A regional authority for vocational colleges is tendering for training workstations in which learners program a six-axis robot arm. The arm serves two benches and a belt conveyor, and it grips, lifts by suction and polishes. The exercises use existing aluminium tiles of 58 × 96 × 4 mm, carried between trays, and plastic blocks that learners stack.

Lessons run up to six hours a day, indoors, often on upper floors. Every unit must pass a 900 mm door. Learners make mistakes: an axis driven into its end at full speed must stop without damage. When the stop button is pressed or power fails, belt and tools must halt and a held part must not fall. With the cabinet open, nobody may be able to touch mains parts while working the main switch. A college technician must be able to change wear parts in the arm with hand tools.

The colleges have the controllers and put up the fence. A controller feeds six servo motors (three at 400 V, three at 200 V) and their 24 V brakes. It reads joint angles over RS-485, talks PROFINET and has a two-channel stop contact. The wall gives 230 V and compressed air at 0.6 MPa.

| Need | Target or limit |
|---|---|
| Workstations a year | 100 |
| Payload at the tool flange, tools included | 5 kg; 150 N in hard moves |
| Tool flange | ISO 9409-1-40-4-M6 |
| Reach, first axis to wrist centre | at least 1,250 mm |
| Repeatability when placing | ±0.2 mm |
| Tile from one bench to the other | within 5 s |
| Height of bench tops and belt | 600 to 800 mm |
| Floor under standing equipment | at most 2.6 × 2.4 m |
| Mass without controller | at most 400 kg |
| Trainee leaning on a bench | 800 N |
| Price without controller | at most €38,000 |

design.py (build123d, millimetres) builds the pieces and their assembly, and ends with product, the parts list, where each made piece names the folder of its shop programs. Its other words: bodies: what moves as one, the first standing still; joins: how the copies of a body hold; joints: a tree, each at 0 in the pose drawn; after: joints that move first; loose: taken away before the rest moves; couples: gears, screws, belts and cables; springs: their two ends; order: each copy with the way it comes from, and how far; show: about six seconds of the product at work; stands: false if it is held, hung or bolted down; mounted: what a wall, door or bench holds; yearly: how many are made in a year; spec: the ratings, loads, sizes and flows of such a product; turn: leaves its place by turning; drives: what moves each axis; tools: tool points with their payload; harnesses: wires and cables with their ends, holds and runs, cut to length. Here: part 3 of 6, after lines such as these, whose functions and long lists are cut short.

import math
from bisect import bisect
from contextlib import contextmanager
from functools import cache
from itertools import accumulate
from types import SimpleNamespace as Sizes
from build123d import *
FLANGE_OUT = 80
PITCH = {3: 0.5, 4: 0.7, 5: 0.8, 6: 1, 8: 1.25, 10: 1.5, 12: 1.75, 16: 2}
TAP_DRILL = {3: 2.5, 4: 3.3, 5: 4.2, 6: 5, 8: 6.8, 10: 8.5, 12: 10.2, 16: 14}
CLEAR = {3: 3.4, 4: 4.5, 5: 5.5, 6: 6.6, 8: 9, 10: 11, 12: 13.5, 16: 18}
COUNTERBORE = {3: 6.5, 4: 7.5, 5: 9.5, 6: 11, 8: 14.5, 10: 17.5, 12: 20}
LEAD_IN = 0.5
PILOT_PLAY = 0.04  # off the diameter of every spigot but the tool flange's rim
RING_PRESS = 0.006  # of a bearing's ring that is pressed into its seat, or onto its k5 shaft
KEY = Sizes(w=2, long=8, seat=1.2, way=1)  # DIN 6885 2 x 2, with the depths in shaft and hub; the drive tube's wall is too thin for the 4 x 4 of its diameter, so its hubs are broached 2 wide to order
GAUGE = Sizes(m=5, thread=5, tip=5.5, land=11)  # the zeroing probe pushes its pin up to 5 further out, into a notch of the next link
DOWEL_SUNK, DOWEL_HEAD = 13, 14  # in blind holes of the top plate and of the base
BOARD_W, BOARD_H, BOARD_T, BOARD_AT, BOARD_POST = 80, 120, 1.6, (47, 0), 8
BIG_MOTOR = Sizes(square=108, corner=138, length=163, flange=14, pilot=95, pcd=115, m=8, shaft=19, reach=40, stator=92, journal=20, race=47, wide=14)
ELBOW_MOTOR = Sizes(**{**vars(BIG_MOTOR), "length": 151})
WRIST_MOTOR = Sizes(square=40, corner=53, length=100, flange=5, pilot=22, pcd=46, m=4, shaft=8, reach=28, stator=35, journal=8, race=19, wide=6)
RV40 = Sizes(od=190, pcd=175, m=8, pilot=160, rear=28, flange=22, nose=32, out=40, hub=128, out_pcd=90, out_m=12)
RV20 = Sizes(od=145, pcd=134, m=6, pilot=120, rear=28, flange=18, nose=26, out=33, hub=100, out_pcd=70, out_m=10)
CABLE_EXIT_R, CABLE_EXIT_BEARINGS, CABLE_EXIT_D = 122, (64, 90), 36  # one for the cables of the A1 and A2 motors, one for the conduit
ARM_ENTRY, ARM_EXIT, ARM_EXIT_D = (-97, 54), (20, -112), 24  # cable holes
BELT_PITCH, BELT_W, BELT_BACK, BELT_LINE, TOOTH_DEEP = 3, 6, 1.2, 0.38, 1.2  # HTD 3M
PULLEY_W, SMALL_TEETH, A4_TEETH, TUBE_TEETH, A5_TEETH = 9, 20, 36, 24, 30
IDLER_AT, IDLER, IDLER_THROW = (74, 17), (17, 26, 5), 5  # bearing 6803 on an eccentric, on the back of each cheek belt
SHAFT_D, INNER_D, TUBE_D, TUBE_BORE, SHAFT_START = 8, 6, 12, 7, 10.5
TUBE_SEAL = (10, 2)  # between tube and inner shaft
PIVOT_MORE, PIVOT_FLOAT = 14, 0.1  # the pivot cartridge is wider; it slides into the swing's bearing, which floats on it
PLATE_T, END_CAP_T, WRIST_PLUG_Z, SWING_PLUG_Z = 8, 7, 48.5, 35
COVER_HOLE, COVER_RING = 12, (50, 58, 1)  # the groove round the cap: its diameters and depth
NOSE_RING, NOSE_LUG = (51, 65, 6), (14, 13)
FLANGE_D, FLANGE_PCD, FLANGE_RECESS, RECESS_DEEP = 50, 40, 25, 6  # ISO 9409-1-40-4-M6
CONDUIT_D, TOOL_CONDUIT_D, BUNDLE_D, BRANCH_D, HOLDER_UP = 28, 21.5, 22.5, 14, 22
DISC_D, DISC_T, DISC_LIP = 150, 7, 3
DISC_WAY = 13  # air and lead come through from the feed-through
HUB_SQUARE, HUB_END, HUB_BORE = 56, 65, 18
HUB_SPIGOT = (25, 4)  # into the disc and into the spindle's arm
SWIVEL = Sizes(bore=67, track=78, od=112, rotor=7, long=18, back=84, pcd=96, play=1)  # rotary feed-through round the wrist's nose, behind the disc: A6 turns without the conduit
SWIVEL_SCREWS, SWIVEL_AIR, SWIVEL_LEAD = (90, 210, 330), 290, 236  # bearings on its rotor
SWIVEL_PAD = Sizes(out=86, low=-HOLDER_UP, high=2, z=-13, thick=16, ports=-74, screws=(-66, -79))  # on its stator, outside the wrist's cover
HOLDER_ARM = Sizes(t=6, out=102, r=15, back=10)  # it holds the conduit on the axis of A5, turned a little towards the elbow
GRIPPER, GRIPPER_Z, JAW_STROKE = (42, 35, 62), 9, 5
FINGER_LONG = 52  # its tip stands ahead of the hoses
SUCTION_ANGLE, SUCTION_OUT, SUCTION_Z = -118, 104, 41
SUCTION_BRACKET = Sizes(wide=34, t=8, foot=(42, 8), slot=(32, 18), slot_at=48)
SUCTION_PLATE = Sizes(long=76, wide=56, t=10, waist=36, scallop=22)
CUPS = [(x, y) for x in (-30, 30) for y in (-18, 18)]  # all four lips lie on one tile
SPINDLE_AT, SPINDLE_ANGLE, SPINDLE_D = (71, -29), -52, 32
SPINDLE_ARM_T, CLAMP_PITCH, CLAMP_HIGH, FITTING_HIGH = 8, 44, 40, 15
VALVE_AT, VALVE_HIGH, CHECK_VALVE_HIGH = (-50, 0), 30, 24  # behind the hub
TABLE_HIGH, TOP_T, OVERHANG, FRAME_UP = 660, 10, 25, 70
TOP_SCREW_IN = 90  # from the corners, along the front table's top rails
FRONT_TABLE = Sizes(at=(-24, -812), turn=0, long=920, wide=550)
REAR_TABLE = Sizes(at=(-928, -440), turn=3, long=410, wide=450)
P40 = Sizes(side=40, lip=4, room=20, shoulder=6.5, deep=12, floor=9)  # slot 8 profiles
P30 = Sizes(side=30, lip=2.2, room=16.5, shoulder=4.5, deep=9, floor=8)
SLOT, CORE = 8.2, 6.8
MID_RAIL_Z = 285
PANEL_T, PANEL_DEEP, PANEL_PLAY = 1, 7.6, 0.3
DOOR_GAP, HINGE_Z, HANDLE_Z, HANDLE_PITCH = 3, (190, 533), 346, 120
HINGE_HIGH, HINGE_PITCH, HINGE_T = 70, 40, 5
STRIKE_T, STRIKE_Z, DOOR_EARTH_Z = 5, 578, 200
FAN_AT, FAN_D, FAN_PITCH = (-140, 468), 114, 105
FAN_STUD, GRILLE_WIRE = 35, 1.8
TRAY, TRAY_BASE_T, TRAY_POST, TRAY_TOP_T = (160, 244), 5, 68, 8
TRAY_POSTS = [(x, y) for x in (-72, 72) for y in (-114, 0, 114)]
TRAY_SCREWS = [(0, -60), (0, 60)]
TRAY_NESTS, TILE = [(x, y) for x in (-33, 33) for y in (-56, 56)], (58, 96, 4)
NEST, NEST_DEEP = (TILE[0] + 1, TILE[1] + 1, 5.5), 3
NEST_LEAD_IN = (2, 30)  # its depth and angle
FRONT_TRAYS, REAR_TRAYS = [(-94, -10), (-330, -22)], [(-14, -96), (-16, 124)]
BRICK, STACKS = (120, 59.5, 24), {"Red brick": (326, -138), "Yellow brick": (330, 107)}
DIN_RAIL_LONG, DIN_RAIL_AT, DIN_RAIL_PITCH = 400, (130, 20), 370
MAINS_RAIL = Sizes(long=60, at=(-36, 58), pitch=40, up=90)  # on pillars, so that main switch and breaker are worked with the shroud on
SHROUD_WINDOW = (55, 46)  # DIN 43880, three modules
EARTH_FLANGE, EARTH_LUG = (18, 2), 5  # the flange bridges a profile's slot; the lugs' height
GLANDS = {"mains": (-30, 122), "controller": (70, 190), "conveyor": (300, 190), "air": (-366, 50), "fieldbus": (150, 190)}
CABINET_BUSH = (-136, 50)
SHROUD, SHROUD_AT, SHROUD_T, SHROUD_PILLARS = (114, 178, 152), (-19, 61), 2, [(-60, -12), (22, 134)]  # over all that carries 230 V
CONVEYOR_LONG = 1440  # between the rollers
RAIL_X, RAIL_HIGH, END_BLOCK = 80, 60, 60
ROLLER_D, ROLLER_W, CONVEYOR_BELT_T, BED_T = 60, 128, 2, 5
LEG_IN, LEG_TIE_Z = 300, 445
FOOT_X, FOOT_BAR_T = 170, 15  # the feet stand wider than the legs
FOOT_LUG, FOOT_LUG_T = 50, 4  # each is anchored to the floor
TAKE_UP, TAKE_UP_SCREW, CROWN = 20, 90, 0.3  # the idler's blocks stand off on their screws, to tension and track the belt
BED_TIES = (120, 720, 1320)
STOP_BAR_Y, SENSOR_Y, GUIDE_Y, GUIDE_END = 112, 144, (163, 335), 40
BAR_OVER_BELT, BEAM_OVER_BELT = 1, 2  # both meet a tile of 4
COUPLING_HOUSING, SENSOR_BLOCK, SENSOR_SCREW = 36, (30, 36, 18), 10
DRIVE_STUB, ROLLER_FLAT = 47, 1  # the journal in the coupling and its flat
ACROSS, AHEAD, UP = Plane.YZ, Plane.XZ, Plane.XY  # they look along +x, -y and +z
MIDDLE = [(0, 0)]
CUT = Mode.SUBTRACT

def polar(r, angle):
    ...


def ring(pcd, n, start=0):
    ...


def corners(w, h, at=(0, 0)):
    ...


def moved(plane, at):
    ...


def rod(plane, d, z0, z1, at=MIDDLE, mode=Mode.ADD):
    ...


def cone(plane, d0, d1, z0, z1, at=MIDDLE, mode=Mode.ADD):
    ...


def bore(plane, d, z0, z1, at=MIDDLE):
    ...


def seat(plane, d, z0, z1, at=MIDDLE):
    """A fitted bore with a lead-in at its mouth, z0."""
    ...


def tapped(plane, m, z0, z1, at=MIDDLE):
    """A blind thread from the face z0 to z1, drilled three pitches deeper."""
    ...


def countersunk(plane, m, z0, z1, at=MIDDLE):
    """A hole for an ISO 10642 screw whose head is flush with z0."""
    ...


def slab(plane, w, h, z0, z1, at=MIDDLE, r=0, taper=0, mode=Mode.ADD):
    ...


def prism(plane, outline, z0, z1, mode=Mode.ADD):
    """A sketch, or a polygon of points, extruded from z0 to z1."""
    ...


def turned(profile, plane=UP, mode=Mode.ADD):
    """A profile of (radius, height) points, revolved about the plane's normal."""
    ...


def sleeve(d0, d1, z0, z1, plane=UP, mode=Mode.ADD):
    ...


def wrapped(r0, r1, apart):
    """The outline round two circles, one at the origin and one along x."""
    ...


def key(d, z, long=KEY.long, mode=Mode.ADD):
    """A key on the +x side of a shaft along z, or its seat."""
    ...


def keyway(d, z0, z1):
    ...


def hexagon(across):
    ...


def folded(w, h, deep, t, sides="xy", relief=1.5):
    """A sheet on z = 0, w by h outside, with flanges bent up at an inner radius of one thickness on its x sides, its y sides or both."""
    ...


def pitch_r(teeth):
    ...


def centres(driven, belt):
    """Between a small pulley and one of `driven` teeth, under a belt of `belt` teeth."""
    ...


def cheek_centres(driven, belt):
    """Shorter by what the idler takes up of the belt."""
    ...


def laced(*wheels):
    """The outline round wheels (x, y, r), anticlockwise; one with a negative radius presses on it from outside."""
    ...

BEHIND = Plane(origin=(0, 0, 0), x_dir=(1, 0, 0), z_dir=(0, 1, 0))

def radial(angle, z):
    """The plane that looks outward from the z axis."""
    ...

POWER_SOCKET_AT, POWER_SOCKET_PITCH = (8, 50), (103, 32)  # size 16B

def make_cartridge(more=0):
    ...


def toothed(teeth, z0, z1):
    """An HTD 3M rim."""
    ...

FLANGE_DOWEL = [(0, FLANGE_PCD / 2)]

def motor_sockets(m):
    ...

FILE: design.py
def make_pulley(teeth, hole, boss, hub=0, flanges=(-1, 1)):
    """Its belt runs on z = 0; a boss or a long hub lies towards -z. A motor's pulley has no flange at its free end."""
    half = PULLEY_W / 2
    with BuildPart() as pulley:
        toothed(teeth, 1 - half, half - (1 in flanges))
        if 1 not in flanges:
            turned([(pitch_r(teeth) - 1.4, half), (pitch_r(teeth), half - 1.4), (pitch_r(teeth), half)], mode=CUT)  # lead-in for the belt
        for side in flanges:
            rod(UP, 2 * pitch_r(teeth) + 2.5, side * (half - 1), side * half)
        rod(UP, hub or hole + 2.4, -half, -half - boss)
        bore(UP, hole, half, -half - boss)
        keyway(hole, half, -half - boss)
        bore(ACROSS, 3, 0, 14, [(0, -boss if hub else 0)])
    return pulley.part


def make_toothed_belt(driven, belt):
    """The driven pulley is at the origin, the small one along x."""
    r0, r1, apart = pitch_r(driven), pitch_r(SMALL_TEETH), centres(driven, belt)
    with BuildPart() as band:
        prism(UP, wrapped(r0 - BELT_LINE + BELT_BACK, r1 - BELT_LINE + BELT_BACK, apart), -BELT_W / 2, BELT_W / 2)
        prism(UP, wrapped(r0 - BELT_LINE, r1 - BELT_LINE, apart), -BELT_W, BELT_W, CUT)
    return band.part


def make_cheek_belt(driven, belt):
    band = lambda out: laced((0, 0, pitch_r(driven) - BELT_LINE + out), (cheek_centres(driven, belt), 0, pitch_r(SMALL_TEETH) - BELT_LINE + out), (*IDLER_AT, out - BELT_BACK - IDLER[1] / 2))
    with BuildPart() as loop:
        prism(UP, band(BELT_BACK), -BELT_W / 2, BELT_W / 2)
        prism(UP, band(0), -BELT_W, BELT_W, CUT)
    return loop.part


def make_outer_ring(d, od, wide, flange=0):
    mid = (d + od) / 2
    with BuildPart() as race:
        sleeve(mid - 1.5, od + RING_PRESS, 0, wide)
        bore(UP, mid + 1, wide / 2 - 1, wide / 2 + 1)
        if flange:
            sleeve(od, flange, 0, 1)
    return race.part


def make_inner_ring(d, od, wide, flange=0):
    mid = (d + od) / 2
    with BuildPart() as race:
        sleeve(d - RING_PRESS, mid - 1.58, 0, wide)
        sleeve(d, mid + 0.92, wide / 2 - 0.96, wide / 2 + 0.96)
    return race.part


# ================================================================ standard parts
def make_screw(kind, m, long):
    key = {3: 2.5, 4: 3, 5: 4, 6: 5, 8: 6, 10: 8, 12: 10, 16: 14}[m]
    tip = [(0, -long), (m / 2 - 0.4, -long), (m / 2, 0.4 - long)]
    with BuildPart() as screw:
        if kind == "ISO4762":
            r, top = {3: 5.5, 4: 7, 5: 8.5, 6: 10, 8: 13, 10: 16, 12: 18, 16: 24}[m] / 2, m
            turned([*tip, (m / 2, 0), (r, 0), (r, 0.9 * m), (r - 0.1 * m, m), (0, m)])
        elif kind == "ISO7380":
            r, top, key = {3: 5.7, 4: 7.6, 5: 9.5, 6: 10.5, 8: 14}[m] / 2, 0.55 * m, 0.8 * key
            turned([*tip, (m / 2, 0), (r, 0), (r, 0.15 * top), (0.9 * r, 0.4 * top), (0.68 * r, 0.75 * top), (0.42 * r, top), (0, top)])
        elif kind == "ISO10642":
            top, key = 0, 0.8 * key
            turned([*tip, (m / 2, -0.62 * m), (1.12 * m, 0), (0, 0)])
        else:
            top, key = 0, m / 2
            turned([*tip, (m / 2, 0), (0, 0)])
        prism(UP, hexagon(key), top, top - 0.45 * m, CUT)
    return screw.part


def make_tapping_screw():
    with BuildPart() as screw:
        turned([(0, -6.5), (0.3, -6.5), (1.45, -4.2), (1.45, 0), (2.75, 0), (2.75, 1.4), (1.8, 2.4), (0, 2.4)])
    return screw.part


def make_dowel(d, long):
    with BuildPart() as dowel:
        rod(UP, d + 0.01, 0, long)  # m6
        chamfer(dowel.edges().filter_by(GeomType.CIRCLE), d / 10)
    return dowel.part


def make_diamond_pin(d, shank, long):
    with BuildPart() as pin:  # its head is a sliding fit, and is relieved along x
        add(make_dowel(d, long))
        turned([(d / 2 - 0.01, shank), (d, shank), (d, long), (d / 2 - 0.01, long)], mode=CUT)  # f7
        for side in (-1, 1):
            prism(UP, [(side * x * d, y * d) for x, y in ((0.06, -0.6), (0.3, 0), (0.06, 0.6), (0.6, 0.6), (0.6, -0.6))], shank, long, CUT)
    return pin.part


def make_locating_pin(diamond=False):
    with BuildPart() as pin:  # shank 10 p6, head 10 f7; the diamond one is relieved along x
        turned([(0, 0), (4.5, 0), (5.01, 1), (5.01, DOWEL_SUNK), (4.99, DOWEL_SUNK), (4.99, DOWEL_SUNK + 8), (3.5, DOWEL_SUNK + DOWEL_HEAD), (0, DOWEL_SUNK + DOWEL_HEAD)])
        for side in (-1, 1) * diamond:
            prism(UP, [(side * x, y) for x, y in ((0.6, -6), (3, 0), (0.6, 6), (6, 6), (6, -6))], DOWEL_SUNK, DOWEL_SUNK + DOWEL_HEAD, CUT)
    return pin.part


def make_key():
    with BuildPart() as part:  # its seat lies on x = 0
        key(2 * KEY.seat, 0)
    return part.part


def make_anchor(m, grip):
    with BuildPart() as anchor:
        rod(UP, m, 0, grip)
        rod(UP, 2 * m, grip, grip + m / 8)
        prism(UP, hexagon(1.5 * m), grip, grip + 0.75 * m)
    return anchor.part


def make_end_cap(d):
    with BuildPart() as cap:  # as moulded, before its bore squeezes it
        turned([(0, 0), (d / 2 + 0.1, 0), (d / 2 + 0.1, END_CAP_T - 1), (d / 2 - 0.5, END_CAP_T), (d / 2 - 2, END_CAP_T), (d / 2 - 2, 1.5), (0, 1.5)])
    return cap.part


def make_tube_seal():
    r, wide = TUBE_SEAL[0] / 2 + 0.04, TUBE_SEAL[1]
    with BuildPart() as seal:  # the lip, before it is stretched over the shaft
        turned([(INNER_D / 2 - 0.15, 0.2), (r - 1, 1), (r - 1, 0), (r, 0), (r, wide), (INNER_D / 2 + 0.5, wide)])
    return seal.part


def make_cover_plug():
    r = COVER_HOLE / 2
    with BuildPart() as plug:
        turned([(0, -4.5), (r - 0.5, -4.5), (r + 0.6, -2.5), (r, -2.5), (r, 0), (r + 2, 0), (r + 1, 1.5), (0, 1.5)])
    return plug.part


def make_zeroing_gauge():
    with BuildPart() as gauge:  # its spring holds the pin back, as drawn
        prism(UP, hexagon(8), 0, 4.5)
        turned([(0, -GAUGE.tip), (0.2, -GAUGE.tip), (0.7, -GAUGE.thread), (GAUGE.m / 2, -GAUGE.thread), (GAUGE.m / 2, 1), (3.5, 1), (3.5, 8), (0, 8)])
    return gauge.part


def make_nut(m, across, high):
    with BuildPart() as nut:
        prism(UP, hexagon(across), 0, high)
        bore(UP, m, 0, high)
    return nut.part


def make_washer(d, od, t):
    with BuildPart() as washer:
        sleeve(d, od, 0, t)
    return washer.part


def make_o_ring(d):
    with BuildPart() as seal:  # as squeezed in its groove
        with BuildSketch(AHEAD):
            with Locations((d / 2 - 0.8, 0)):
                Ellipse(0.95, 1.1)
        revolve(axis=Axis.Z)
    return seal.part


def make_face_o_ring(d, deep):
    with BuildPart() as seal:  # as squeezed in its recess
        with BuildSketch(AHEAD):
            with Locations((d / 2 - 1.15, deep / 2)):
                Ellipse(1.15, deep / 2 + 0.15)
        revolve(axis=Axis.Z)
    return seal.part


def make_stud_part(m, long, d, high, across=0):
    """A round head on a threaded stud: plugs and buffers."""
    with BuildPart() as part:
        rod(UP, d, 0, high)
        rod(UP, m, 0, -long)
        if across:
            prism(UP, hexagon(across), high, high - 3, CUT)
    return part.part


def make_eye_bolt():
    with BuildPart() as eye:
        turned([(0, -17), (5, -17), (5, 0), (12.5, 0), (12.5, 4), (7, 12), (0, 12)])
        with Locations(moved(ACROSS, (0, 29))):
            Torus(18, 5)
    return eye.part


def make_pillar(m, across, long):
    with BuildPart() as pillar:
        prism(UP, hexagon(across), 0, long)
        rod(UP, m, 0, -8)
        bore(UP, m, long, long - 14)
    return pillar.part


def make_standoff():
    with BuildPart() as standoff:
        sleeve(3, 4.2, 0, BOARD_POST)
    return standoff.part


def make_holder(d):
    with BuildPart() as holder:  # the conduit runs along y
        slab(UP, 22, 20, 0, 12, r=3)
        rod(AHEAD, d + 8, -9, 9, [(0, HOLDER_UP)])
        bore(AHEAD, d + 0.6, -10, 10, [(0, HOLDER_UP)])
        bore(UP, 10, 3.5, 50)
        bore(UP, CLEAR[5], 0, 4)
    return holder.part


def barbs(d, *tips):
    """Rings that stand 0.5 over a hole of d, from below upward."""
    return [p for z in tips for p in ((d / 2, z - 2), (d / 2 + 0.5, z), (d / 2, z))]


def make_conduit_bush(d=CONDUIT_D):
    r = d / 2 + 0.5
    with BuildPart() as bush:
        turned([(r, -6), (r + 2, -11), *barbs(CABLE_EXIT_D, -9, -6, -3), (CABLE_EXIT_D / 2, 0), (22, 0), (22, 4), (19, 10), (r + 2, 10), (r, 6)])
    return bush.part


def make_cable_sleeve():
    with BuildPart() as liner:
        turned([(10, -8), (11, -11), *barbs(ARM_EXIT_D, *range(-9, 12, 3)), (11, 9), (10, 6)])
    return liner.part


def make_cable_gland():
    with BuildPart() as gland:
        turned([(0, -8), (8, -8), (8, 0), (7.6, 0), (7.6, 5.5), (10.6, 5.5), (10.6, 19.5), (7.6, 25), (0, 25)])
        prism(UP, hexagon(19), 0, 3.5)
        bore(UP, 8.5, -8, 25)
    return gland.part


def make_power_socket():
    with BuildPart() as socket:  # heavy-duty bulkhead housing, size 16B, with its insert and levers
        slab(UP, 113, 43, 0, 4, r=4)
        slab(UP, 93, 40, 4, 27, r=5)
        slab(UP, 83, 32, 27, 14, r=2, mode=CUT)
        slab(UP, 82, 33, 0, -8, r=2)
        rod(AHEAD, 9, -23, 23, [(-32, 17), (32, 17)])
        slab(UP, 83, 32, 27, 14, r=2, mode=CUT)
        bore(UP, 2.5, 14, 6, [(6 * x - 33, 8 * y) for x in range(12) for y in (-1, 0, 1)])
        bore(UP, CLEAR[4], 0, 4, corners(*POWER_SOCKET_PITCH))
    return socket.part


def make_panel_socket(m, d, high):
    with BuildPart() as socket:
        turned([(0, -8), (m / 2, -8), (m / 2, 0), (d / 2, 0), (d / 2, 4), (d / 2 - 2, 4), (d / 2 - 2, high - 9), (d / 2 - 0.5, high - 9), (d / 2 - 0.5, high - 1), (d / 2 - 2, high), (0, high)])
    return socket.part


def make_data_plug():
    with BuildPart() as plug:  # angled; its cable leaves along x
        turned([(11.5, 0), (14, 0), (14, 33), (11, 38), (0, 38), (0, 9), (11.5, 9)])
        turned([(0, 0), (13, 0), (13, 40), (11, 41), (11, 56), (6, 62), (0, 62)], moved(ACROSS, (0, 23)))
    return plug.part


# ================================================================ tool head: z forward from the flange's face, y up
SUCTION = Plane(origin=(0, 0, SUCTION_Z), x_dir=(0, 0, 1), z_dir=(*polar(1, SUCTION_ANGLE), 0))
SPINDLE = Plane(origin=(*SPINDLE_AT, HUB_END - CLAMP_HIGH / 2), x_dir=(0, 0, 1), z_dir=(*polar(1, SPINDLE_ANGLE), 0))
CLAMP_SCREWS = [(SPINDLE_AT[0] + x, SPINDLE_AT[1] + y) for x, y in ring(CLAMP_PITCH, 2, SPINDLE_ANGLE + 90)]
GRIPPER_SCREWS = [(x, -(GRIPPER_Z + 14)) for x in (-7, 7)]
BRACKET_SCREWS, CUP_PLATE_SCREWS = [(x, -6) for x in (-14, 14)], ring(22, 2, 90)  # the first pass between the flange's screws
FINGER_SCREWS = [(-7, 15), (7, 15)]
VALVE_SCREWS = [(VALVE_AT[0], VALVE_AT[1] + y) for y in (-29, 29)]
HUB_SCREWS = ring(FLANGE_PCD, 2)  # they keep the head in one piece when it is off the flange
ROTOR_SCREWS, ROTOR_AIR, ROTOR_LEAD = ([polar(SWIVEL.pcd / 2, angle) for angle in angles] for angles in (SWIVEL_SCREWS, [SWIVEL_AIR], [SWIVEL_LEAD]))
PAD_SCREWS, WRIST_HOLDER = [(x, SWIVEL_PAD.z) for x in SWIVEL_PAD.screws], (-HOLDER_ARM.out, -FLANGE_OUT)
PAD_BACK, PAD_AIR = SWIVEL_PAD.z - SWIVEL_PAD.thick / 2, [(SWIVEL_PAD.ports, -6)]


def make_tool_disc():
    with BuildPart() as disc:
        turned([(0, 0), (FLANGE_D / 2, 0), (FLANGE_D / 2, LEAD_IN - DISC_LIP), (FLANGE_D / 2 + LEAD_IN, -DISC_LIP), (DISC_D / 2 - 1, -DISC_LIP), (DISC_D / 2, 1 - DISC_LIP),
                (DISC_D / 2, DISC_T - 1), (DISC_D / 2 - 1, DISC_T), (0, DISC_T)])
        bore(UP, HUB_SPIGOT[0], 0, DISC_T)
        bore(UP, CLEAR[6], 0, DISC_T, ring(FLANGE_PCD, 4, 45))
        bore(UP, 6, 0, DISC_T, FLANGE_DOWEL)
        bore(UP, CLEAR[4], 0, DISC_T, HUB_SCREWS)
        bore(UP, 8, 0, 3, HUB_SCREWS)
        bore(UP, 4, -DISC_LIP, DISC_T, VALVE_SCREWS)
        bore(UP, CLEAR[4], -DISC_LIP, DISC_T, ROTOR_SCREWS)
        bore(UP, COUNTERBORE[4], DISC_T, DISC_T - 5, ROTOR_SCREWS)
        bore(UP, DISC_WAY, -DISC_LIP, DISC_T, ROTOR_AIR + ROTOR_LEAD)
    return disc.part


def make_swivel_stator():
    s, pad = SWIVEL, SWIVEL_PAD
    front, gap, back = -DISC_LIP - 1, -DISC_LIP - s.rotor - 0.1, -DISC_LIP - s.long
    with BuildPart() as stator:
        slab(ACROSS, pad.high - pad.low, pad.thick, -s.track / 2, -pad.out, [((pad.high + pad.low) / 2, pad.z)], r=2)
        bore(UP, s.od + 2, gap, 0)
        turned([(s.bore / 2, front), (s.bore / 2, back + 1), (s.bore / 2 + 1, back), (s.back / 2, back), (s.od / 2, gap - 4), (s.od / 2, gap), (s.track / 2, gap),
                (s.track / 2, gap + 2), (s.track / 2 + 2, gap + 2), (s.track / 2 + 2, front - 1), (s.track / 2, front - 1), (s.track / 2, front)])
        slab(UP, 7, 3.5, front, gap, [(3 - s.bore / 2, side * (NOSE_LUG[0] / 2 + 1.8 + play)) for side, play in ((-1, s.play), (1, 0))])  # a fork over the nose ring's lug keeps it from turning
        tapped(AHEAD, 4, -pad.low, -pad.low - 11, PAD_SCREWS)
        bore(UP, 5, PAD_BACK, PAD_BACK + 6, PAD_AIR)
    return stator.part


def make_swivel_rotor():
    s, back = SWIVEL, -DISC_LIP - SWIVEL.rotor
    with BuildPart() as rotor:
        sleeve(s.track + 0.1, s.od, back, -DISC_LIP)
        bore(UP, s.track + 4.1, back + 1.85, -DISC_LIP - 1.95)
        bore(UP, 4, -DISC_LIP, back + 1, ROTOR_SCREWS)
        bore(UP, 5, -DISC_LIP, back + 2, ROTOR_AIR)
    return rotor.part


def make_holder_arm():
    a, root = HOLDER_ARM, Vector(PAD_SCREWS[1])
    reach = root - Vector(WRIST_HOLDER)
    with BuildPart() as arm:
        with BuildSketch():
            with Locations((sum(SWIVEL_PAD.screws) / 2, SWIVEL_PAD.z)):
                RectangleRounded(30, SWIVEL_PAD.thick, 3)
            add(Pos(WRIST_HOLDER) * Rot(0, 0, math.degrees(math.atan2(reach.Y, reach.X))) * wrapped(a.r, SWIVEL_PAD.thick / 2 - 0.5, reach.length))
        extrude(amount=a.t)
        bore(UP, CLEAR[4], 0, a.t, PAD_SCREWS)
        bore(UP, 5, 0, a.t, [WRIST_HOLDER])
    return arm.part


def make_tool_hub():
    with BuildPart() as hub:
        rod(UP, HUB_SQUARE + 10, DISC_T, HUB_END)
        for plane in (BEHIND, SUCTION):
            slab(plane, 300, 300, HUB_SQUARE / 2, 60, mode=CUT)
        r, long = (HUB_SPIGOT[0] - PILOT_PLAY) / 2, HUB_SPIGOT[1]
        for face, out, dowel in ((DISC_T, -1, 9), (HUB_END, 1, 13)):
            turned([(0, face), (r, face), (r, face + out * (long - LEAD_IN)), (r - LEAD_IN, face + out * long), (0, face + out * long)])
            bore(UP, 6, face, face - out * dowel, FLANGE_DOWEL)
            tapped(UP, 4, face, face - out * 10, HUB_SCREWS)
        bore(UP, HUB_BORE, 0, HUB_END + long)
        bore(UP, CLEAR[6], DISC_T, HUB_END, ring(FLANGE_PCD, 4, 45))
        tapped(BEHIND, 4, HUB_SQUARE / 2, HUB_SQUARE / 2 - 7, GRIPPER_SCREWS)
        tapped(SUCTION, 6, HUB_SQUARE / 2, HUB_SQUARE / 2 - 10, BRACKET_SCREWS)
    return hub.part


def make_spindle_arm():
    reach, lean = math.hypot(*SPINDLE_AT), math.degrees(math.atan2(SPINDLE_AT[1], SPINDLE_AT[0]))
    with BuildPart() as arm:
        with BuildSketch():
            Circle(HUB_SQUARE / 2)
            add(Rot(0, 0, lean) * wrapped(20, 14, reach))
            with Locations(SPINDLE_AT):
                RectangleRounded(22, 58, 5, rotation=SPINDLE_ANGLE)
            with Locations(polar(0.58 * reach, lean)):
                SlotOverall(26, 12, rotation=lean, mode=CUT)
        extrude(amount=SPINDLE_ARM_T)
        bore(UP, CLEAR[6], 0, SPINDLE_ARM_T, ring(FLANGE_PCD, 4, 45) + CLAMP_SCREWS)
        bore(UP, HUB_SPIGOT[0], 0, SPINDLE_ARM_T)
        bore(UP, 6, 0, SPINDLE_ARM_T, FLANGE_DOWEL)
        bore(UP, CLEAR[4], 0, SPINDLE_ARM_T, HUB_SCREWS)
    return arm.part


def make_spindle_clamp():
    slit, back = ring(CLAMP_PITCH, 2)
    with BuildPart() as clamp:  # the spindle runs along y
        slab(AHEAD, 58, CLAMP_HIGH, -9, 9, r=2)
        bore(AHEAD, SPINDLE_D, -9, 9)
        slab(AHEAD, 20, 5, -9, 9, [slit], mode=CUT)
        bore(UP, CLEAR[6], CLAMP_HIGH / 2, -2.5, [slit, back])
        bore(UP, 6, 0, -CLAMP_HIGH / 2, [slit, back])
    return clamp.part


def make_air_spindle():
    with BuildPart() as motor:
        turned([(2.5, -32), (12, -32), ((SPINDLE_D - PILOT_PLAY) / 2, -26), ((SPINDLE_D - PILOT_PLAY) / 2, 16), (20, 20), (20, 52), (13, 60), (13, 70), (5.03, 70), (5.03, 62), (7, 62), (7, 50), (0, 50), (0, -24), (2.5, -24)])
    return motor.part


def make_spindle_arbor():
    with BuildPart() as arbor:
        turned([(0, 50.05), (6.9, 50.05), (6.9, 61.95), (5, 61.95), (5, 72), (11, 72), (11, 84), (19, 88), (19, 94), (3, 94), (3, 80), (0, 80)])
    return arbor.part


def make_backing_pad():
    with BuildPart() as pad:
        turned([(3.3, 94), (28, 94), (34, 99), (34, 106), (9, 106), (9, 100), (3.3, 100)])
    return pad.part


def make_polishing_disc():
    with BuildPart() as disc:
        sleeve(20, 68, 106, 112)
    return disc.part


def make_suction_bracket():
    b, long = SUCTION_BRACKET, SUCTION_OUT - HUB_SQUARE / 2
    with BuildPart() as bracket:  # a flat, slotted blade on a foot
        slab(UP, b.foot[0], b.wide, 0, b.foot[1])
        slab(UP, b.t, b.wide, 0, long)
        fillet([e for e in bracket.edges().filter_by(Axis.Y).group_by(Axis.Z)[1] if abs(e.center().X) < b.t], 4.2)
        with BuildSketch(ACROSS):
            with Locations((0, b.slot_at)):
                SlotOverall(*b.slot, rotation=90)
        extrude(amount=b.t, both=True, mode=CUT)
        bore(UP, CLEAR[6], 0, b.foot[1], BRACKET_SCREWS)
        tapped(UP, 4, long, long - 10, CUP_PLATE_SCREWS)
    return bracket.part


def make_suction_plate():
    p = SUCTION_PLATE
    with BuildPart() as plate:
        with BuildSketch():
            RectangleRounded(p.long, p.wide, 7)
            with Locations(*ring(p.waist + 2 * p.scallop, 2, 90)):
                Circle(p.scallop, mode=CUT)
        extrude(amount=p.t)
        bore(UP, CLEAR[4], 0, p.t, CUP_PLATE_SCREWS)
        bore(UP, 5, 0, p.t, CUPS)
    return plate.part


def make_suction_cup():
    with BuildPart() as cup:
        turned([(1, -4), (2.5, -4), (2.5, 0), (4.5, 0), (4.5, 10), (8.5, 13), (5, 16), (10, 22), (9, 22), (3.5, 16.5), (1, 16.5)])
    return cup.part


def make_air_fitting(hose, high=FITTING_HIGH):
    r = hose / 2 + 2.75
    with BuildPart() as fitting:
        turned([(1, -4), (2.5, -4), (2.5, 0), (r, 0), (r, high - 3), (r - 1.25, high - 3), (r - 1.25, high - 2), (r - 0.25, high - 2), (r - 0.25, high), (1, high)])
    return fitting.part


def make_gripper_body():
    w, h, long = GRIPPER
    with BuildPart() as gripper:
        slab(UP, w, h, 0, long, r=2)
        slab(ACROSS, 14.1, 5.1, -w / 2 + 1, w / 2 - 1, [(0, long - 5.5)], mode=CUT)  # T-slot of the jaws
        slab(UP, w - 2, 9.1, long, long - 4, mode=CUT)
        for side in (-1, 1):
            slab(UP, 4, 3, 0, long - 12, [(side * w / 2, y) for y in (-7, 7)], mode=CUT)  # switch grooves
        bore(BEHIND, CLEAR[4], -h, h, [(x, y + GRIPPER_Z) for x, y in GRIPPER_SCREWS])
        bore(BEHIND, COUNTERBORE[4], h / 2 - 6, h, [(x, y + GRIPPER_Z) for x, y in GRIPPER_SCREWS])
        bore(ACROSS, 5, -w / 2, -w / 2 + 6, [(0, 26), (0, 42)])
    return gripper.part


def make_gripper_jaw():
    with BuildPart() as jaw:
        slab(UP, 14, 14, -8, -3, [(13, 0)])
        slab(UP, 14, 9, -3, 0.5, [(13, 0)])
        slab(UP, 14, 26, 0.5, 9, [(13, 0)])
        slab(UP, 7, 26, 9, 21, [(9.5, 0)])
        bore(ACROSS, 4, 6, 13, FINGER_SCREWS)
    return jaw.part


def make_finger():
    face = TILE[0] / 2 + JAW_STROKE - 2
    with BuildPart() as finger:  # closes on a tile's width
        with BuildSketch(mode=Mode.PRIVATE) as side:
            Polygon((13, 9), (face + 5, 9), (face + 5, FINGER_LONG - 6), (face + 3, FINGER_LONG), (face, FINGER_LONG), (face, 30), (13, 22), align=None)
            fillet([v for v in side.vertices() if (v.X, v.Y) == (face, 30)], 6)
        prism(AHEAD, side.sketch, -13, 13)
        bore(ACROSS, CLEAR[4], 13, 19, FINGER_SCREWS)
        bore(ACROSS, COUNTERBORE[4], 19, face + 5, FINGER_SCREWS)
    return finger.part


VALVE_PORTS = [(x, y) for y in (-18, -6, 6, 18) for x in (-7, 7)]


def make_valve_island():
    with BuildPart() as island:  # four valves and an ejector on one manifold
        slab(UP, 30, 68, 0, 5, r=2)
        slab(UP, 30, 49, 5, VALVE_HIGH, r=1)
        bore(UP, CLEAR[4], 0, 5, [(0, -29), (0, 29)])
        bore(UP, 5, VALVE_HIGH, VALVE_HIGH - 8, VALVE_PORTS)
    return island.part


# ================================================================ tables
def t_slot(p):
    """A slot in the face y = 0 of a profile that lies at y < 0, from +x to -x."""
    half = [(SLOT / 2, 0), (SLOT / 2, -p.lip), (p.room / 2, -p.lip), (p.room / 2, -p.shoulder), (p.floor / 2, -p.deep)]
    return half + [(-x, y) for x, y in half[::-1]]


def profile_outline(p, high=0):
    """Square with four slots, or `high` with a slot on top and below."""
    w, h = p.side / 2, (high or p.side) / 2
    top = [(w, h - 1.5), (w - 1.5, h), *[(x, y + h) for x, y in t_slot(p)], (1.5 - w, h), (-w, h - 1.5)]
    half = top + ([] if high else [(-y - w, x) for x, y in t_slot(p)])
    return half + [(-x, -y) for x, y in half]


def profile(p, long, across=(), ahead=(), threads=True):
    """A length of slotted profile along z, tapped M8 at both ends; across and ahead: heights of its key holes."""
    with BuildPart() as bar:
        prism(UP, profile_outline(p), 0, long)
        bore(UP, CORE, 0, long)
        if threads:
            bore(UP, 8, 0, 24)
            bore(UP, 8, long, long - 24)
        for plane, heights in ((ACROSS, across), (AHEAD, ahead)):
            if heights:
                bore(plane, 6.5, -p.side, p.side, [(0, z) for z in heights])
    return bar.part


POST_LONG = TABLE_HIGH - TOP_T - FRAME_UP
RAIL_Z = (FRAME_UP + 20, MID_RAIL_Z, TABLE_HIGH - TOP_T - 20)
DOOR_W, DOOR_H = (FRONT_TABLE.long - 80 - 3 * DOOR_GAP) / 2, POST_LONG - 80 - 2 * DOOR_GAP
UPPER_OPENING, LOWER_OPENING = RAIL_Z[2] - RAIL_Z[1] - 40, RAIL_Z[1] - RAIL_Z[0] - 40
DOOR_Z = FRAME_UP + 40 + DOOR_GAP


def make_table_post():
    return profile(P40, POST_LONG, [RAIL_Z[0] - FRAME_UP, RAIL_Z[2] - FRAME_UP], [z - FRAME_UP for z in RAIL_Z])


def slot_panel(w, h, fan=None, p=P40):
    """For an opening w by h: its folded edges fill the slots."""
    with BuildPart() as panel:
        folded(w + 2 * (p.deep - PANEL_PLAY), h + 2 * (p.deep - PANEL_PLAY), PANEL_DEEP, PANEL_T, relief=5)
        if fan:
            bore(UP, FAN_D, 0, PANEL_T, [fan])
            bore(UP, 4, 0, PANEL_T, corners(FAN_PITCH, FAN_PITCH, fan))  # for flush studs
    return panel.part


def tray_places(table):
    return [Pos(*p) * Rot(0, 0, 90 * (table is REAR_TABLE)) for p in (FRONT_TRAYS if table is FRONT_TABLE else REAR_TRAYS)]


def rail_screws(table):
    long, wide = table.long, table.wide
    return corners(long - 40, wide - 2 * TOP_SCREW_IN) + corners(long - 2 * TOP_SCREW_IN, wide - 40) if table is FRONT_TABLE else []


def top_plate(table):
    with BuildPart() as top:
        slab(UP, table.long + 2 * OVERHANG, table.wide + 2 * OVERHANG, 0, TOP_T, r=5)
        countersunk(UP, 8, TOP_T, 0, corners(table.long - 40, table.wide - 40))
        if table is FRONT_TABLE:
            countersunk(UP, 5, TOP_T, 0, rail_screws(table))
        bore(UP, 5, 0, TOP_T, [tuple((place * Pos(*p)).position)[:2] for place in tray_places(table) for p in TRAY_SCREWS])
    return top.part


SHELF_SCREWS = corners(600, FRONT_TABLE.wide - 40)
DIN_SCREWS = [(DIN_RAIL_AT[0] + x, DIN_RAIL_AT[1]) for x in (-DIN_RAIL_PITCH / 2, DIN_RAIL_PITCH / 2)]
RAIL_PILLARS = [(MAINS_RAIL.at[0] + side * MAINS_RAIL.pitch / 2, MAINS_RAIL.at[1]) for side in (-1, 1)]
REGULATOR_AT, EARTH_STUDS = (-260, 50), [(10, 105), (-370, -150), (370, -150)]
AIR_INLETS = [(-300 + 12 * k, -130) for k in range(20)]


def make_earth_stud():
    d, t = EARTH_FLANGE
    with BuildPart() as stud:  # the lugs lie between its collar and its lock washer
        rod(UP, d, 0, t)
        for angle in range(0, 180, 20):
            slab(UP.rotated((0, 0, angle)), d + 1, 0.8, 0, 0.3, mode=CUT)  # the teeth cut through paint and anodising
        rod(UP, 5, -8.5, EARTH_LUG + 10)
        prism(UP, hexagon(8), t, EARTH_LUG)
        rod(UP, 9.2, EARTH_LUG + 1.8, EARTH_LUG + 3)
        prism(UP, hexagon(8), EARTH_LUG + 3, EARTH_LUG + 7)
    return stud.part


def make_cabinet_floor():
    with BuildPart() as sheet:  # screwed under the bottom rails
        slab(UP, FRONT_TABLE.long - 82, FRONT_TABLE.wide - 16, 0, 3, r=3)
        slab(UP, 6, 100, 0, 3, AIR_INLETS, r=2, mode=CUT)  # the fan draws its air in here
        bore(UP, CLEAR[5], 0, 3, SHELF_SCREWS + DIN_SCREWS + EARTH_STUDS + SHROUD_PILLARS + RAIL_PILLARS + [(REGULATOR_AT[0] + x, REGULATOR_AT[1]) for x in (-30, 30)])
        bore(UP, 16.4, 0, 3, list(GLANDS.values()))
        bore(UP, CABLE_EXIT_D, 0, 3, [CABINET_BUSH])
    return sheet.part


def make_mains_shroud():
    """Upside down. The power supply's 24 V terminals stay outside it."""
    w, h, deep = SHROUD
    with BuildPart() as shroud:
        folded(w, h, deep, SHROUD_T, relief=0.5)
        bore(UP, CLEAR[5], 0, SHROUD_T, [(x - SHROUD_AT[0], SHROUD_AT[1] - y) for x, y in SHROUD_PILLARS])
        slab(UP, *SHROUD_WINDOW, 0, SHROUD_T, [(MAINS_RAIL.at[0] - SHROUD_AT[0], SHROUD_AT[1] - MAINS_RAIL.at[1])], mode=CUT)
        slab(UP, 30, 3, 0, SHROUD_T, [(33, y) for y in range(-59, 76, 7)], mode=CUT)  # vents
        slab(ACROSS, 3, 40, -w / 2, -w / 4, [(y, deep - 35) for y in range(-60, 61, 10)], mode=CUT)
        slab(ACROSS, 37, 17, w / 4, w / 2, [(SHROUD_AT[1] - DIN_RAIL_AT[1], deep)], mode=CUT)  # over the top-hat rail
        slab(AHEAD, 88, 232, -h / 2, 2 * SHROUD_T - h / 2, [(w / 2, deep)], mode=CUT)  # over the power supply
    return shroud.part

def make_tray_base():
    with BuildPart() as base:
        slab(UP, *TRAY, 0, TRAY_BASE_T, r=4)
        countersunk(UP, 5, 0, TRAY_BASE_T, TRAY_POSTS)
        bore(UP, CLEAR[5], 0, TRAY_BASE_T, TRAY_SCREWS)
    return base.part


def make_tray_post():
    with BuildPart() as post:
        rod(UP, 10, 0, TRAY_POST)
        tapped(UP, 5, 0, 12)
        tapped(UP, 5, TRAY_POST, TRAY_POST - 12)
    return post.part


def make_tray_top():
    with BuildPart() as top:
        slab(UP, *TRAY, 0, TRAY_TOP_T, r=4)
        slab(UP, *NEST[:2], TRAY_TOP_T, TRAY_TOP_T - NEST_DEEP, TRAY_NESTS, r=NEST[2], mode=CUT)
        slab(UP, *NEST[:2], TRAY_TOP_T - NEST_LEAD_IN[0], TRAY_TOP_T, TRAY_NESTS, r=NEST[2], taper=-NEST_LEAD_IN[1], mode=CUT)
        slab(UP, TRAY[0] + 20, 30, TRAY_TOP_T, TRAY_TOP_T - NEST_DEEP, [(0, y) for _, y in TRAY_NESTS[:2]], mode=CUT)  # room for the fingers
        slab(UP, TILE[0] - 10, TILE[1] - 16, 0, TRAY_TOP_T, TRAY_NESTS, r=6, mode=CUT)
        countersunk(UP, 5, TRAY_TOP_T, 0, TRAY_POSTS)
    return top.part


def make_tile():
    with BuildPart() as tile:
        slab(UP, *TILE[:2], 0, TILE[2], r=6)
    return tile.part


def make_brick():
    with BuildPart() as brick:
        slab(ACROSS, BRICK[1], BRICK[2], -BRICK[0] / 2, BRICK[0] / 2, [(0, BRICK[2] / 2)], r=2)
    return brick.part


def make_slot_nut(m, holes=(0,)):
    """Under the lips of a slot that runs along y."""
    long = max(holes) + 9
    with BuildPart() as nut:
        prism(AHEAD, [(-6.8, 0), (-3.9, 0), (-3.9, 2), (3.9, 2), (3.9, 0), (6.8, 0), (6.8, -2.5), (5, -4.5), (-5, -4.5), (-6.8, -2.5)], -long, long)
        bore(UP, m, 2, -5, [(0, y) for y in holes])
    return nut.part


def make_levelling_foot():
    with BuildPart() as foot:
        turned([(0, 0), (34, 0), (34, 5), (12, 17), (7, 18), (7, 26), (4, 26), (4, FRAME_UP + 15), (0, FRAME_UP + 15)])
        prism(UP, hexagon(13), FRAME_UP - 6, FRAME_UP)
    return foot.part


def make_anchor_foot():
    with BuildPart() as foot:
        add(make_levelling_foot())
        prism(UP, wrapped(35, 15, FOOT_LUG), 0, FOOT_LUG_T)
        bore(UP, CLEAR[10], 0, FOOT_LUG_T, [(FOOT_LUG, 0)])
    return foot.part


def make_castor():
    with BuildPart() as castor:  # clear of the floor while the feet are down
        rod(UP, 8, 0, 9)
        rod(UP, 36, 0, -12)
        prism(ACROSS, [(-16, -10), (16, -10), (26, -46), (10, -48)], -14, 14)
        slab(UP, 22, 100, -14, -60, mode=CUT)
        rod(ACROSS, 6, -13, 13, [(18, -42)])
    return castor.part


def make_castor_wheel():
    with BuildPart() as wheel:
        sleeve(6.1, 50, -10.5, 10.5, moved(ACROSS, (18, -42)))
    return wheel.part


def make_hinge_leaf(out, fixed):
    """The pin runs along y; the leaf's screws stand `out` to the side."""
    side, pin = math.copysign(1, out), moved(AHEAD, (0, HINGE_T + 1))
    with BuildPart() as leaf:
        slab(UP, abs(out) + 9, HINGE_HIGH, 0, HINGE_T, [(side * (abs(out) + 11) / 2, 0)], r=2)
        bore(pin, 12.4, -HINGE_HIGH, HINGE_HIGH)
        for y0, y1 in ([(-35, -17), (17, 35)] if fixed else [(-16.9, 16.9)]):
            rod(pin, 11.6, y0, y1)
            slab(UP, 8, y1 - y0, 0.5, HINGE_T, [(side * 5, -(y0 + y1) / 2)])
        rod(pin, 5, -20, 20) if fixed else bore(pin, 5.1, -20, 20)
        countersunk(UP, 5, HINGE_T, 0, [(out, y) for y in (-HINGE_PITCH / 2, HINGE_PITCH / 2)])
    return leaf.part


def make_handle():
    half = HANDLE_PITCH / 2
    with BuildPart() as handle:
        prism(ACROSS, [(-half - 11, 0), (-half - 11, 22), (-half + 6, 42), (half - 6, 42), (half + 11, 22), (half + 11, 0), (half - 11, 0), (half - 15, 30), (15 - half, 30), (11 - half, 0)], -10, 10)
        fillet([e for e in handle.edges().filter_by(Axis.X) if e.center().Z > 1], 7)
        bore(UP, CLEAR[5], 0, 50, [(0, -half), (0, half)])
        bore(UP, COUNTERBORE[5], 5, 50, [(0, -half), (0, half)])
    return handle.part


def make_door_catch():
    with BuildPart() as catch:  # hangs under the top rail, behind both doors
        slab(UP, 70, 34, 0, 2.5, [(0, 10)])
        slab(UP, 70, 12, 0, 20, [(0, 16 + STRIKE_T)])
        bore(UP, CLEAR[5], 0, 3)
        cone(UP, 11.2, CLEAR[5], 2.85, 0, mode=CUT)
    return catch.part


def make_door_strike():
    with BuildPart() as strike:  # steel for the magnet, on the aluminium door
        slab(UP, 26, 40, 0, STRIKE_T, [(0, 8)], r=3)
        countersunk(UP, 5, STRIKE_T, 0)
    return strike.part


def make_fan_frame():
    with BuildPart() as fan:
        slab(UP, 120, 120, 0, 25, r=6)
        bore(UP, FAN_D + 1, 0, 25)
        rod(UP, 40, 22, 25)
        slab(UP, 118, 6, 22, 25)
        slab(UP, 6, 118, 22, 25)
        rod(UP, 8, 8, 22)
        rod(UP, 12, 6, 8)
        bore(UP, CLEAR[4], 0, 25, corners(FAN_PITCH, FAN_PITCH))
    return fan.part


def make_fan_rotor():
    with BuildPart() as rotor:
        rod(UP, 42, 2, 21.9)
        for k in range(7):
            prism(radial(360 * k / 7, 11.5), [(-8, -13), (-8, -11), (8, 13), (8, 11)], 14, 54)
        bore(UP, 8.1, 8, 22)
        bore(UP, 12.2, 5.9, 8.1)
    return rotor.part


def make_fan_grille():
    with BuildPart() as grille:
        for d in range(26, FAN_D, 14):
            sleeve(d - GRILLE_WIRE, d + GRILLE_WIRE, 1, 1 + GRILLE_WIRE)
        for angle in (45, 135):
            slab(UP.rotated((0, 0, angle)), FAN_PITCH * math.sqrt(2), 2, 0, GRILLE_WIRE)
            slab(UP.rotated((0, 0, angle + 45)), FAN_D - 4, 2, 0, GRILLE_WIRE)
        rod(UP, 9, 0, GRILLE_WIRE, corners(FAN_PITCH, FAN_PITCH))
        bore(UP, CLEAR[4], 0, 2, corners(FAN_PITCH, FAN_PITCH))
    return grille.part


def make_fan_stud():
    with BuildPart() as stud:  # its head is sunk in the sheet
        rod(UP, 4, 0, FAN_STUD)
        rod(UP, 4.14, 0, PANEL_T)  # the ribs that clinch
        chamfer(stud.edges().sort_by(Axis.Z)[-1], LEAD_IN)
    return stud.part


def make_din_rail(long=DIN_RAIL_LONG, pitch=DIN_RAIL_PITCH):
    half = [(13.5, 0), (13.5, 6.5), (17.5, 6.5), (17.5, 7.5), (12.5, 7.5), (12.5, 1)]
    with BuildPart() as rail:  # EN 60715, 35 x 7.5
        prism(ACROSS, half + [(-y, z) for y, z in half[::-1]], -long / 2, long / 2)
        bore(UP, CLEAR[5], 0, 1, ring(pitch, 2))
    return rail.part


def make_rail_unit(w, h, high):
    with BuildPart() as unit:
        slab(UP, w, h, 4, high - 16, r=1)
        slab(UP, w, h - 36, high - 16, high, r=1)
        slab(ACROSS, 35, 1, -w, w, [(0, 7)], mode=CUT)
        slab(ACROSS, 33.6, 3, -w, w, [(0, 5.5)], mode=CUT)
    return unit.part


def make_rail_switch(w, h, high, test_button=False):
    with BuildPart() as switch:
        add(make_rail_unit(w, h, high))
        slab(UP, w - 4, 7, high, high + 10, [(0, 5)], r=2)
        if test_button:
            rod(UP, 7, high, high + 2, [(0, -13)])
    return switch.part


AIR_PORT, AIR_THREAD = moved(ACROSS, (0, 89)).offset(21), 13.16  # G 1/4


def make_air_regulator():
    with BuildPart() as regulator:
        slab(UP, 76, 40, 0, 3, r=4)
        rod(UP, 36, 3, 70)
        slab(UP, 42, 42, 70, 108, r=4)
        rod(UP, 30, 108, 145)
        rod(AHEAD, 36, 21, 38, [(0, 89)])
        bore(UP, CLEAR[5], 0, 3, ring(60, 2))
        bore(AIR_PORT, AIR_THREAD, 0, -10)
    return regulator.part


def make_dump_valve():
    with BuildPart() as valve:  # on the regulator's outlet, with its coil above and its silencer below
        rod(AIR_PORT, AIR_THREAD, 0, -8)
        slab(AIR_PORT, 36, 36, 0, 40, r=3)
        slab(UP, 22, 30, 107, 140, [(41, 0)], r=3)
        rod(UP, 16, 71, 45, [(41, 0)])
    return valve.part


# ================================================================ conveyor: the driven roller's middle is the origin, and the belt comes from -y
RAIL_LONG, TIE_LONG = CONVEYOR_LONG - END_BLOCK - TAKE_UP, 2 * RAIL_X - 30
RAIL_CORES = [(0, -13), (0, 13)]
RAIL_VOID = [(-11, -7), (11, -7), (11, 7), (-11, 7)]
BED_TIE_Z = ROLLER_D / 2 - BED_T - 15
BELT_UP = ROLLER_D / 2 + CONVEYOR_BELT_T - RAIL_HIGH / 2  # of its top over the rails
BEAM_AT = (-9, BELT_UP + BEAM_OVER_BELT)
COUPLING_SCREWS, COUPLING_KEYS = corners(46, 46), [(0, 10), (0, 26)]


def make_conveyor_rail():
    with BuildPart() as rail:
        prism(UP, profile_outline(P30, RAIL_HIGH), 0, RAIL_LONG)
        prism(UP, RAIL_VOID, 0, RAIL_LONG, CUT)
        bore(UP, TAP_DRILL[6], 0, RAIL_LONG, RAIL_CORES)
        bore(UP, 6, 0, 24, RAIL_CORES)
        bore(UP, 6, RAIL_LONG, RAIL_LONG - 24, RAIL_CORES)
        bore(ACROSS, CLEAR[8], -20, 20, [(BED_TIE_Z, y - END_BLOCK / 2) for y in BED_TIES])
        bore(AHEAD, 6.5, -RAIL_HIGH, RAIL_HIGH, [(0, y - END_BLOCK / 2) for y in (LEG_IN, CONVEYOR_LONG - LEG_IN)])  # key holes for the legs' screws
    return rail.part


def make_end_block():
    """Its bearing lies at z = 0, towards the belt; the rail is at -x."""
    with BuildPart() as block:
        slab(UP, END_BLOCK, RAIL_HIGH, 0, 30, r=2)
        seat(UP, 28, 0, 8)  # bearing 6001
        bore(UP, 23, 8, 9)
        bore(UP, 14, 0, 30)
        bore(ACROSS, CLEAR[6], -30, 30, [(y, 15) for _, y in RAIL_CORES])
        bore(ACROSS, COUNTERBORE[6], 30, 23, [(y, 15) for _, y in RAIL_CORES])
        tapped(UP, 4, 30, 20, COUPLING_SCREWS)
    return block.part


def make_nip_guard():
    with BuildPart() as guard:  # shuts the take-up's gap
        folded(RAIL_HIGH + 4, END_BLOCK + 2 * TAKE_UP, 26, 1, "x")
        bore(UP, CLEAR[4], 0, 1, [(x, y - TAKE_UP) for x, y in COUPLING_SCREWS])
    return guard.part


def make_foot_bar():
    with BuildPart() as bar:
        slab(UP, 2 * FOOT_X + 30, 30, 0, FOOT_BAR_T)
        bore(UP, CLEAR[8], 0, FOOT_BAR_T, ring(2 * RAIL_X, 2))
        bore(UP, 8, 0, FOOT_BAR_T, ring(2 * FOOT_X, 2))
    return bar.part


def belt_roller(stub):
    half, end = ROLLER_W / 2, RAIL_X - 15
    side = lambda out: [(ROLLER_D / 2, half - 30), (ROLLER_D / 2 - CROWN, half - 1), (ROLLER_D / 2 - CROWN - 1, half), (8, half), (8, end), (6, end), (6, out - LEAD_IN), (6 - LEAD_IN, out), (0, out)]
    with BuildPart() as roller:
        turned([(r, -z) for r, z in side(end + 8)[::-1]] + side(end + stub))
    return roller.part


def make_slider_bed():
    with BuildPart() as bed:
        slab(UP, ROLLER_W, CONVEYOR_LONG - END_BLOCK, 0, BED_T, [(0, -CONVEYOR_LONG / 2)], r=3)
        countersunk(UP, 5, BED_T, 0, [(x, -y) for y in BED_TIES for x in (-20, 20)])
    return bed.part


def make_conveyor_belt():
    r = ROLLER_D / 2
    with BuildPart() as belt:
        prism(UP, wrapped(r + CONVEYOR_BELT_T, r + CONVEYOR_BELT_T, CONVEYOR_LONG), 1 - ROLLER_W / 2, ROLLER_W / 2 - 1)
        prism(UP, wrapped(r, r, CONVEYOR_LONG), -ROLLER_W, ROLLER_W, CUT)
    return belt.part


def guide_strip(long):
    with BuildPart() as strip:
        slab(UP, 23, long, 0, 5, [(-4, 0)], r=2)
        countersunk(UP, 5, 5, 0, [(0, side * (long / 2 - GUIDE_END)) for side in (-1, 1)])
    return strip.part


def make_stop_bar():
    with BuildPart() as bar:
        slab(UP, 2 * RAIL_X + 24, 25, 0, 15)
        slab(UP, TIE_LONG, 25, 0, BELT_UP + BAR_OVER_BELT, mode=CUT)
        bore(UP, CLEAR[5], 0, 15, ring(2 * RAIL_X, 2))
        bore(UP, COUNTERBORE[5], 15, 9, ring(2 * RAIL_X, 2))
    return bar.part


def make_sensor_block():
    w, long, high = SENSOR_BLOCK
    with BuildPart() as block:  # the same both sides: the sensor goes into either end of the hole
        slab(UP, w, long, 0, high)
        bore(ACROSS, TAP_DRILL[5], -w / 2, w / 2, [BEAM_AT])
        for side in (-1, 1):
            bore(ACROSS, 5, side * w / 2, side * (w / 2 - 12), [BEAM_AT])
        bore(UP, CLEAR[5], 0, high, [(0, SENSOR_SCREW)])
    return block.part


def make_light_sensor():
    with BuildPart() as sensor:
        rod(UP, 5, -10, 28)
        prism(UP, hexagon(7), 0, 2.5)
    return sensor.part


def make_coupling_housing():
    with BuildPart() as housing:
        slab(UP, 58, 58, 0, COUPLING_HOUSING, r=4)
        seat(UP, 36, COUPLING_HOUSING, 0)
        bore(UP, CLEAR[4], 0, COUPLING_HOUSING, COUPLING_SCREWS)
        bore(AHEAD, 9, 0, 30, COUPLING_KEYS)  # key holes for the coupling
    return housing.part


def make_coupling():
    with BuildPart() as coupling:
        sleeve(12, 30, 3, 33)
        bore(AHEAD, 5, 0, 16, COUPLING_KEYS)
    return coupling.part


def make_gear_head():
    with BuildPart() as head:
        slab(UP, 58, 58, 0, 8, r=4)
        rod(UP, 36 - PILOT_PLAY, 0, -2)
        rod(UP, 54, 8, 34)
        bore(UP, CLEAR[4], 0, 8, COUPLING_SCREWS)
        bore(UP, 12.06, -2, 12)
        bore(UP, 30, 12, 20)
    return head.part


def make_conveyor_motor():
    with BuildPart() as motor:
        slab(UP, 57, 57, 34, 120)
        slab(UP, 20, 20, 34, 120, corners(57, 57), r=4, mode=CUT)
    return motor.part


def make_motor_end_cap():
    with BuildPart() as cap:
        slab(UP, 57, 57, 120, 132)
        slab(UP, 20, 20, 120, 132, corners(57, 57), r=4, mode=CUT)
    return cap.part


def make_gear_shaft():
    with BuildPart() as shaft:
        rod(UP, 12, -17, 13)
        rod(UP, 29, 12.05, 19.95)
        slab(AHEAD, 12, 26, 6 - ROLLER_FLAT, 7, [(0, -17)], mode=CUT)
    return shaft.part


# ---------------------------------------------------------------- sizes of the families above
def make_pivot_cartridge():
    return make_cartridge(PIVOT_MORE)


def make_long_rail():
    return profile(P40, FRONT_TABLE.long - 80)


def make_side_rail():
    return profile(P40, FRONT_TABLE.wide - 80)


def make_rear_long_rail():
    return profile(P40, REAR_TABLE.long - 80)


def make_rear_side_rail():
    return profile(P40, REAR_TABLE.wide - 80)


def make_door_stile():
    return profile(P30, DOOR_H, [15, DOOR_H - 15], threads=False)


def make_door_rail():
    return profile(P30, DOOR_W - 60)


def make_conveyor_leg():
    key_holes = [LEG_TIE_Z - FRAME_UP - FOOT_BAR_T]
    return profile(P30, LEG_LONG, key_holes, key_holes)


def make_conveyor_tie():
    return profile(P30, TIE_LONG)


def make_conveyor_brace():
    return profile(P30, BRACE_LONG)


def make_back_panel():
    return slot_panel(FRONT_TABLE.long - 80, POST_LONG - 80)


def make_side_panel():
    return slot_panel(FRONT_TABLE.wide - 80, UPPER_OPENING)


def make_fan_panel():
    return slot_panel(FRONT_TABLE.wide - 80, UPPER_OPENING, (FAN_AT[0], (RAIL_Z[1] + RAIL_Z[2]) / 2 - FAN_AT[1]))


def make_low_panel():
    return slot_panel(FRONT_TABLE.wide - 80, LOWER_OPENING)


def make_rear_wide_panel():
    return slot_panel(REAR_TABLE.long - 80, POST_LONG - 80)


def make_rear_side_panel():
    return slot_panel(REAR_TABLE.wide - 80, UPPER_OPENING)


def make_rear_low_panel():
    return slot_panel(REAR_TABLE.wide - 80, LOWER_OPENING)


def make_door_panel():
    return slot_panel(DOOR_W - 60, DOOR_H - 60, p=P30)


def make_table_top():
    return top_plate(FRONT_TABLE)


def make_rear_table_top():
    return top_plate(REAR_TABLE)


def make_drive_roller():
    with BuildPart() as roller:
        add(belt_roller(DRIVE_STUB))
        slab(AHEAD, 12, 26, 6 - ROLLER_FLAT, 7, [(0, RAIL_X - 15 + DRIVE_STUB)], mode=CUT)
    return roller.part


def make_idler_roller():
    return belt_roller(8)


def make_short_guide():
    return guide_strip(GUIDE_Y[1] - GUIDE_Y[0])


def make_long_guide():
    return guide_strip(LONG_GUIDE)


# ================================================================ pieces
ORANGE, BLACK, BLUE, ALU, DARK = "#e2701f paint", "#17191b paint", "#1c7fd0 paint", "aluminium", "#34363a anodised"
AL, CAST_AL, PROFILE, STEEL, SHEET = "aluminium 6061-T6", "aluminium A356", "aluminium 6063-T6", "mild steel S235", "steel DC01"  # the castings are A356-T6, solution-treated and aged before they are machined
PIECES, PLACES, JOINS, STEPS = {}, {}, [], [[]]
BODIES = {"frame": []}


def made(material, finish, *names, folder=None, **more):
    for name in names:
        PIECES[name] = {"folder": folder or name.lower().replace(" ", "_"), "material": material, "finish": finish, **more}


def bought(name, sold_as, material=None, finish=None, grams=None, threads=None, **more):
    given = {"bought": sold_as, "material": material, "finish": finish, "grams": grams, "threads": threads, **more}
    PIECES[name] = {k: v for k, v in given.items() if v is not None}


def thread(m, z0, z1, at=MIDDLE, plane=UP, male=False, pitch=None):
    return [{"male": male, "d": m, "pitch": pitch or PITCH[m], "from": tuple(plane.from_local_coords((*p, z0))), "to": tuple(plane.from_local_coords((*p, z1)))} for p in at]


made(STEEL, "#2b2d31 paint", "Floor plate", "Top plate")
made(STEEL, BLACK, "Pedestal post", "Conduit strap", "Cable trunk")
made(STEEL, "blackened steel", "Gauge post")
made(SHEET, BLACK, "Drum panel", "Rear drum panel", "Connector box", "Box lid")
made("cast iron", ORANGE, "Base frame")
made(CAST_AL, ORANGE, "Column", "Link arm", "Arm housing", "Wrist housing", "Swing housing")
made(AL, ORANGE, "Gear housing", "Wrist cover", "Nose ring", "Stop block")
made("steel C45", ORANGE, "Stop pin")
made("aluminium 5052-H32", BLACK, "Side cover")
made(AL, ALU, "Motor carrier", "Pulley bracket", "Bearing spacer", "Bearing plate", "Cartridge", "Pivot cartridge", "Belt eccentric", "A4 pulley", "A5 pulley")
made(AL, ALU, "Finger", "End block", "Drive roller", "Idler roller", "Slider bed", "Long guide", "Sensor block", "Coupling housing", "Foot bar")
made("steel C45", "bright steel", "Drive tube", "Drive shaft", "Cross shaft")
made("steel C45", "blackened steel", "Tool flange")
made("rubber NBR", "#8fc7b0 rubber", "Wrist gasket")
made("rubber NBR", "black rubber", "Side gasket", "Lid gasket")
made("FR4", "green", "Resolver board")
made("PC V0", "clear", "Mains shroud")
made(AL, DARK, "Tool disc", "Tray base", "Tray top", "Tray post", "Stop bar", "Short guide")
made(AL, "black anodised", "Tool hub", "Spindle arm", "Spindle clamp", "Suction bracket", "Suction plate", "Holder arm", "Guide bracket", "Conduit guide")
made("galvanised steel DX51D", "zinc steel", "Floor duct", "Duct lid", "Cabinet floor", "Door strike", "Nip guard")
made(PROFILE, ALU, "Table post", "Long rail", "Side rail", "Rear long rail", "Rear side rail", "Door stile", "Door rail", "Conveyor rail", "Conveyor leg", "Conveyor tie", "Conveyor brace")
made(SHEET, BLUE, "Back panel", "Side panel", "Fan panel", "Low panel", "Rear wide panel", "Rear side panel", "Rear low panel", "Door panel")
made(AL, "#e8e8ea anodised", "Table top", "Rear table top")
made(AL, ALU, "Tile")
made("acetal (POM)", "black plastic", "Guide trumpet")
made("spring steel", "blackened steel", "Retractor spring")
made("acetal (POM)", "#cc2438 plastic", "Red brick", folder="brick")
made("acetal (POM)", "#f0dc14 plastic", "Yellow brick", folder="brick")

MOTORS = {"Main motor": (BIG_MOTOR, "AC servo motor 108 mm, 400 V, 2 kW, 6 N m, 3100 rpm, 4.4 A, with 24 V brake, resolver and shaft seal", 7000),
          "Elbow motor": (ELBOW_MOTOR, "AC servo motor 108 mm, 400 V, 1 kW, 3.2 N m, 3100 rpm, 2.4 A, with 24 V brake, resolver and shaft seal", 6300),
          "Wrist motor": (WRIST_MOTOR, "AC servo motor 40 mm, 200 V, 250 W, 0.4 N m, 6000 rpm, 1.2 A, with 24 V brake and resolver", 560)}
for name, (m, sold_as, grams) in MOTORS.items():
    large = m is not WRIST_MOTOR
    bought(f"{name} case", sold_as, "aluminium", "#23262b paint", 0.31 * grams, thread(16, m.square / 2, m.square / 2 - 6, [(0, -z) for z in motor_sockets(m)], BEHIND, pitch=1) if large else None)
    bought(f"{name} rotor", sold_as, "steel", "bright steel", 0.21 * grams, thread(6, m.reach, m.reach - 16) if large else None)
    for part, material, finish, share in (("stator", "steel", "copper", 0.31), ("brake", "steel", "blackened steel", 0.125), ("resolver", "steel", "brass", 0.015), ("bearing", "bearing steel", "ground steel", 0.015)):
        bought(f"{name} {part}", sold_as, material, finish, share * grams)
    if large:
        bought(f"{name} seal", sold_as, "rubber NBR", "black rubber", 10)
REDUCERS = {"Main reducer": (RV40, "cycloidal reducer size 40E, 120 to 1, 412 N m, with main bearings, input gear and M8 x 1 drain port", (3650, 3600, 750, 140, 140)),
            "Elbow reducer": (RV20, "cycloidal reducer size 20E, 80 to 1, 167 N m, with main bearings and input gear", (1450, 1750, 410, 90, 110))}
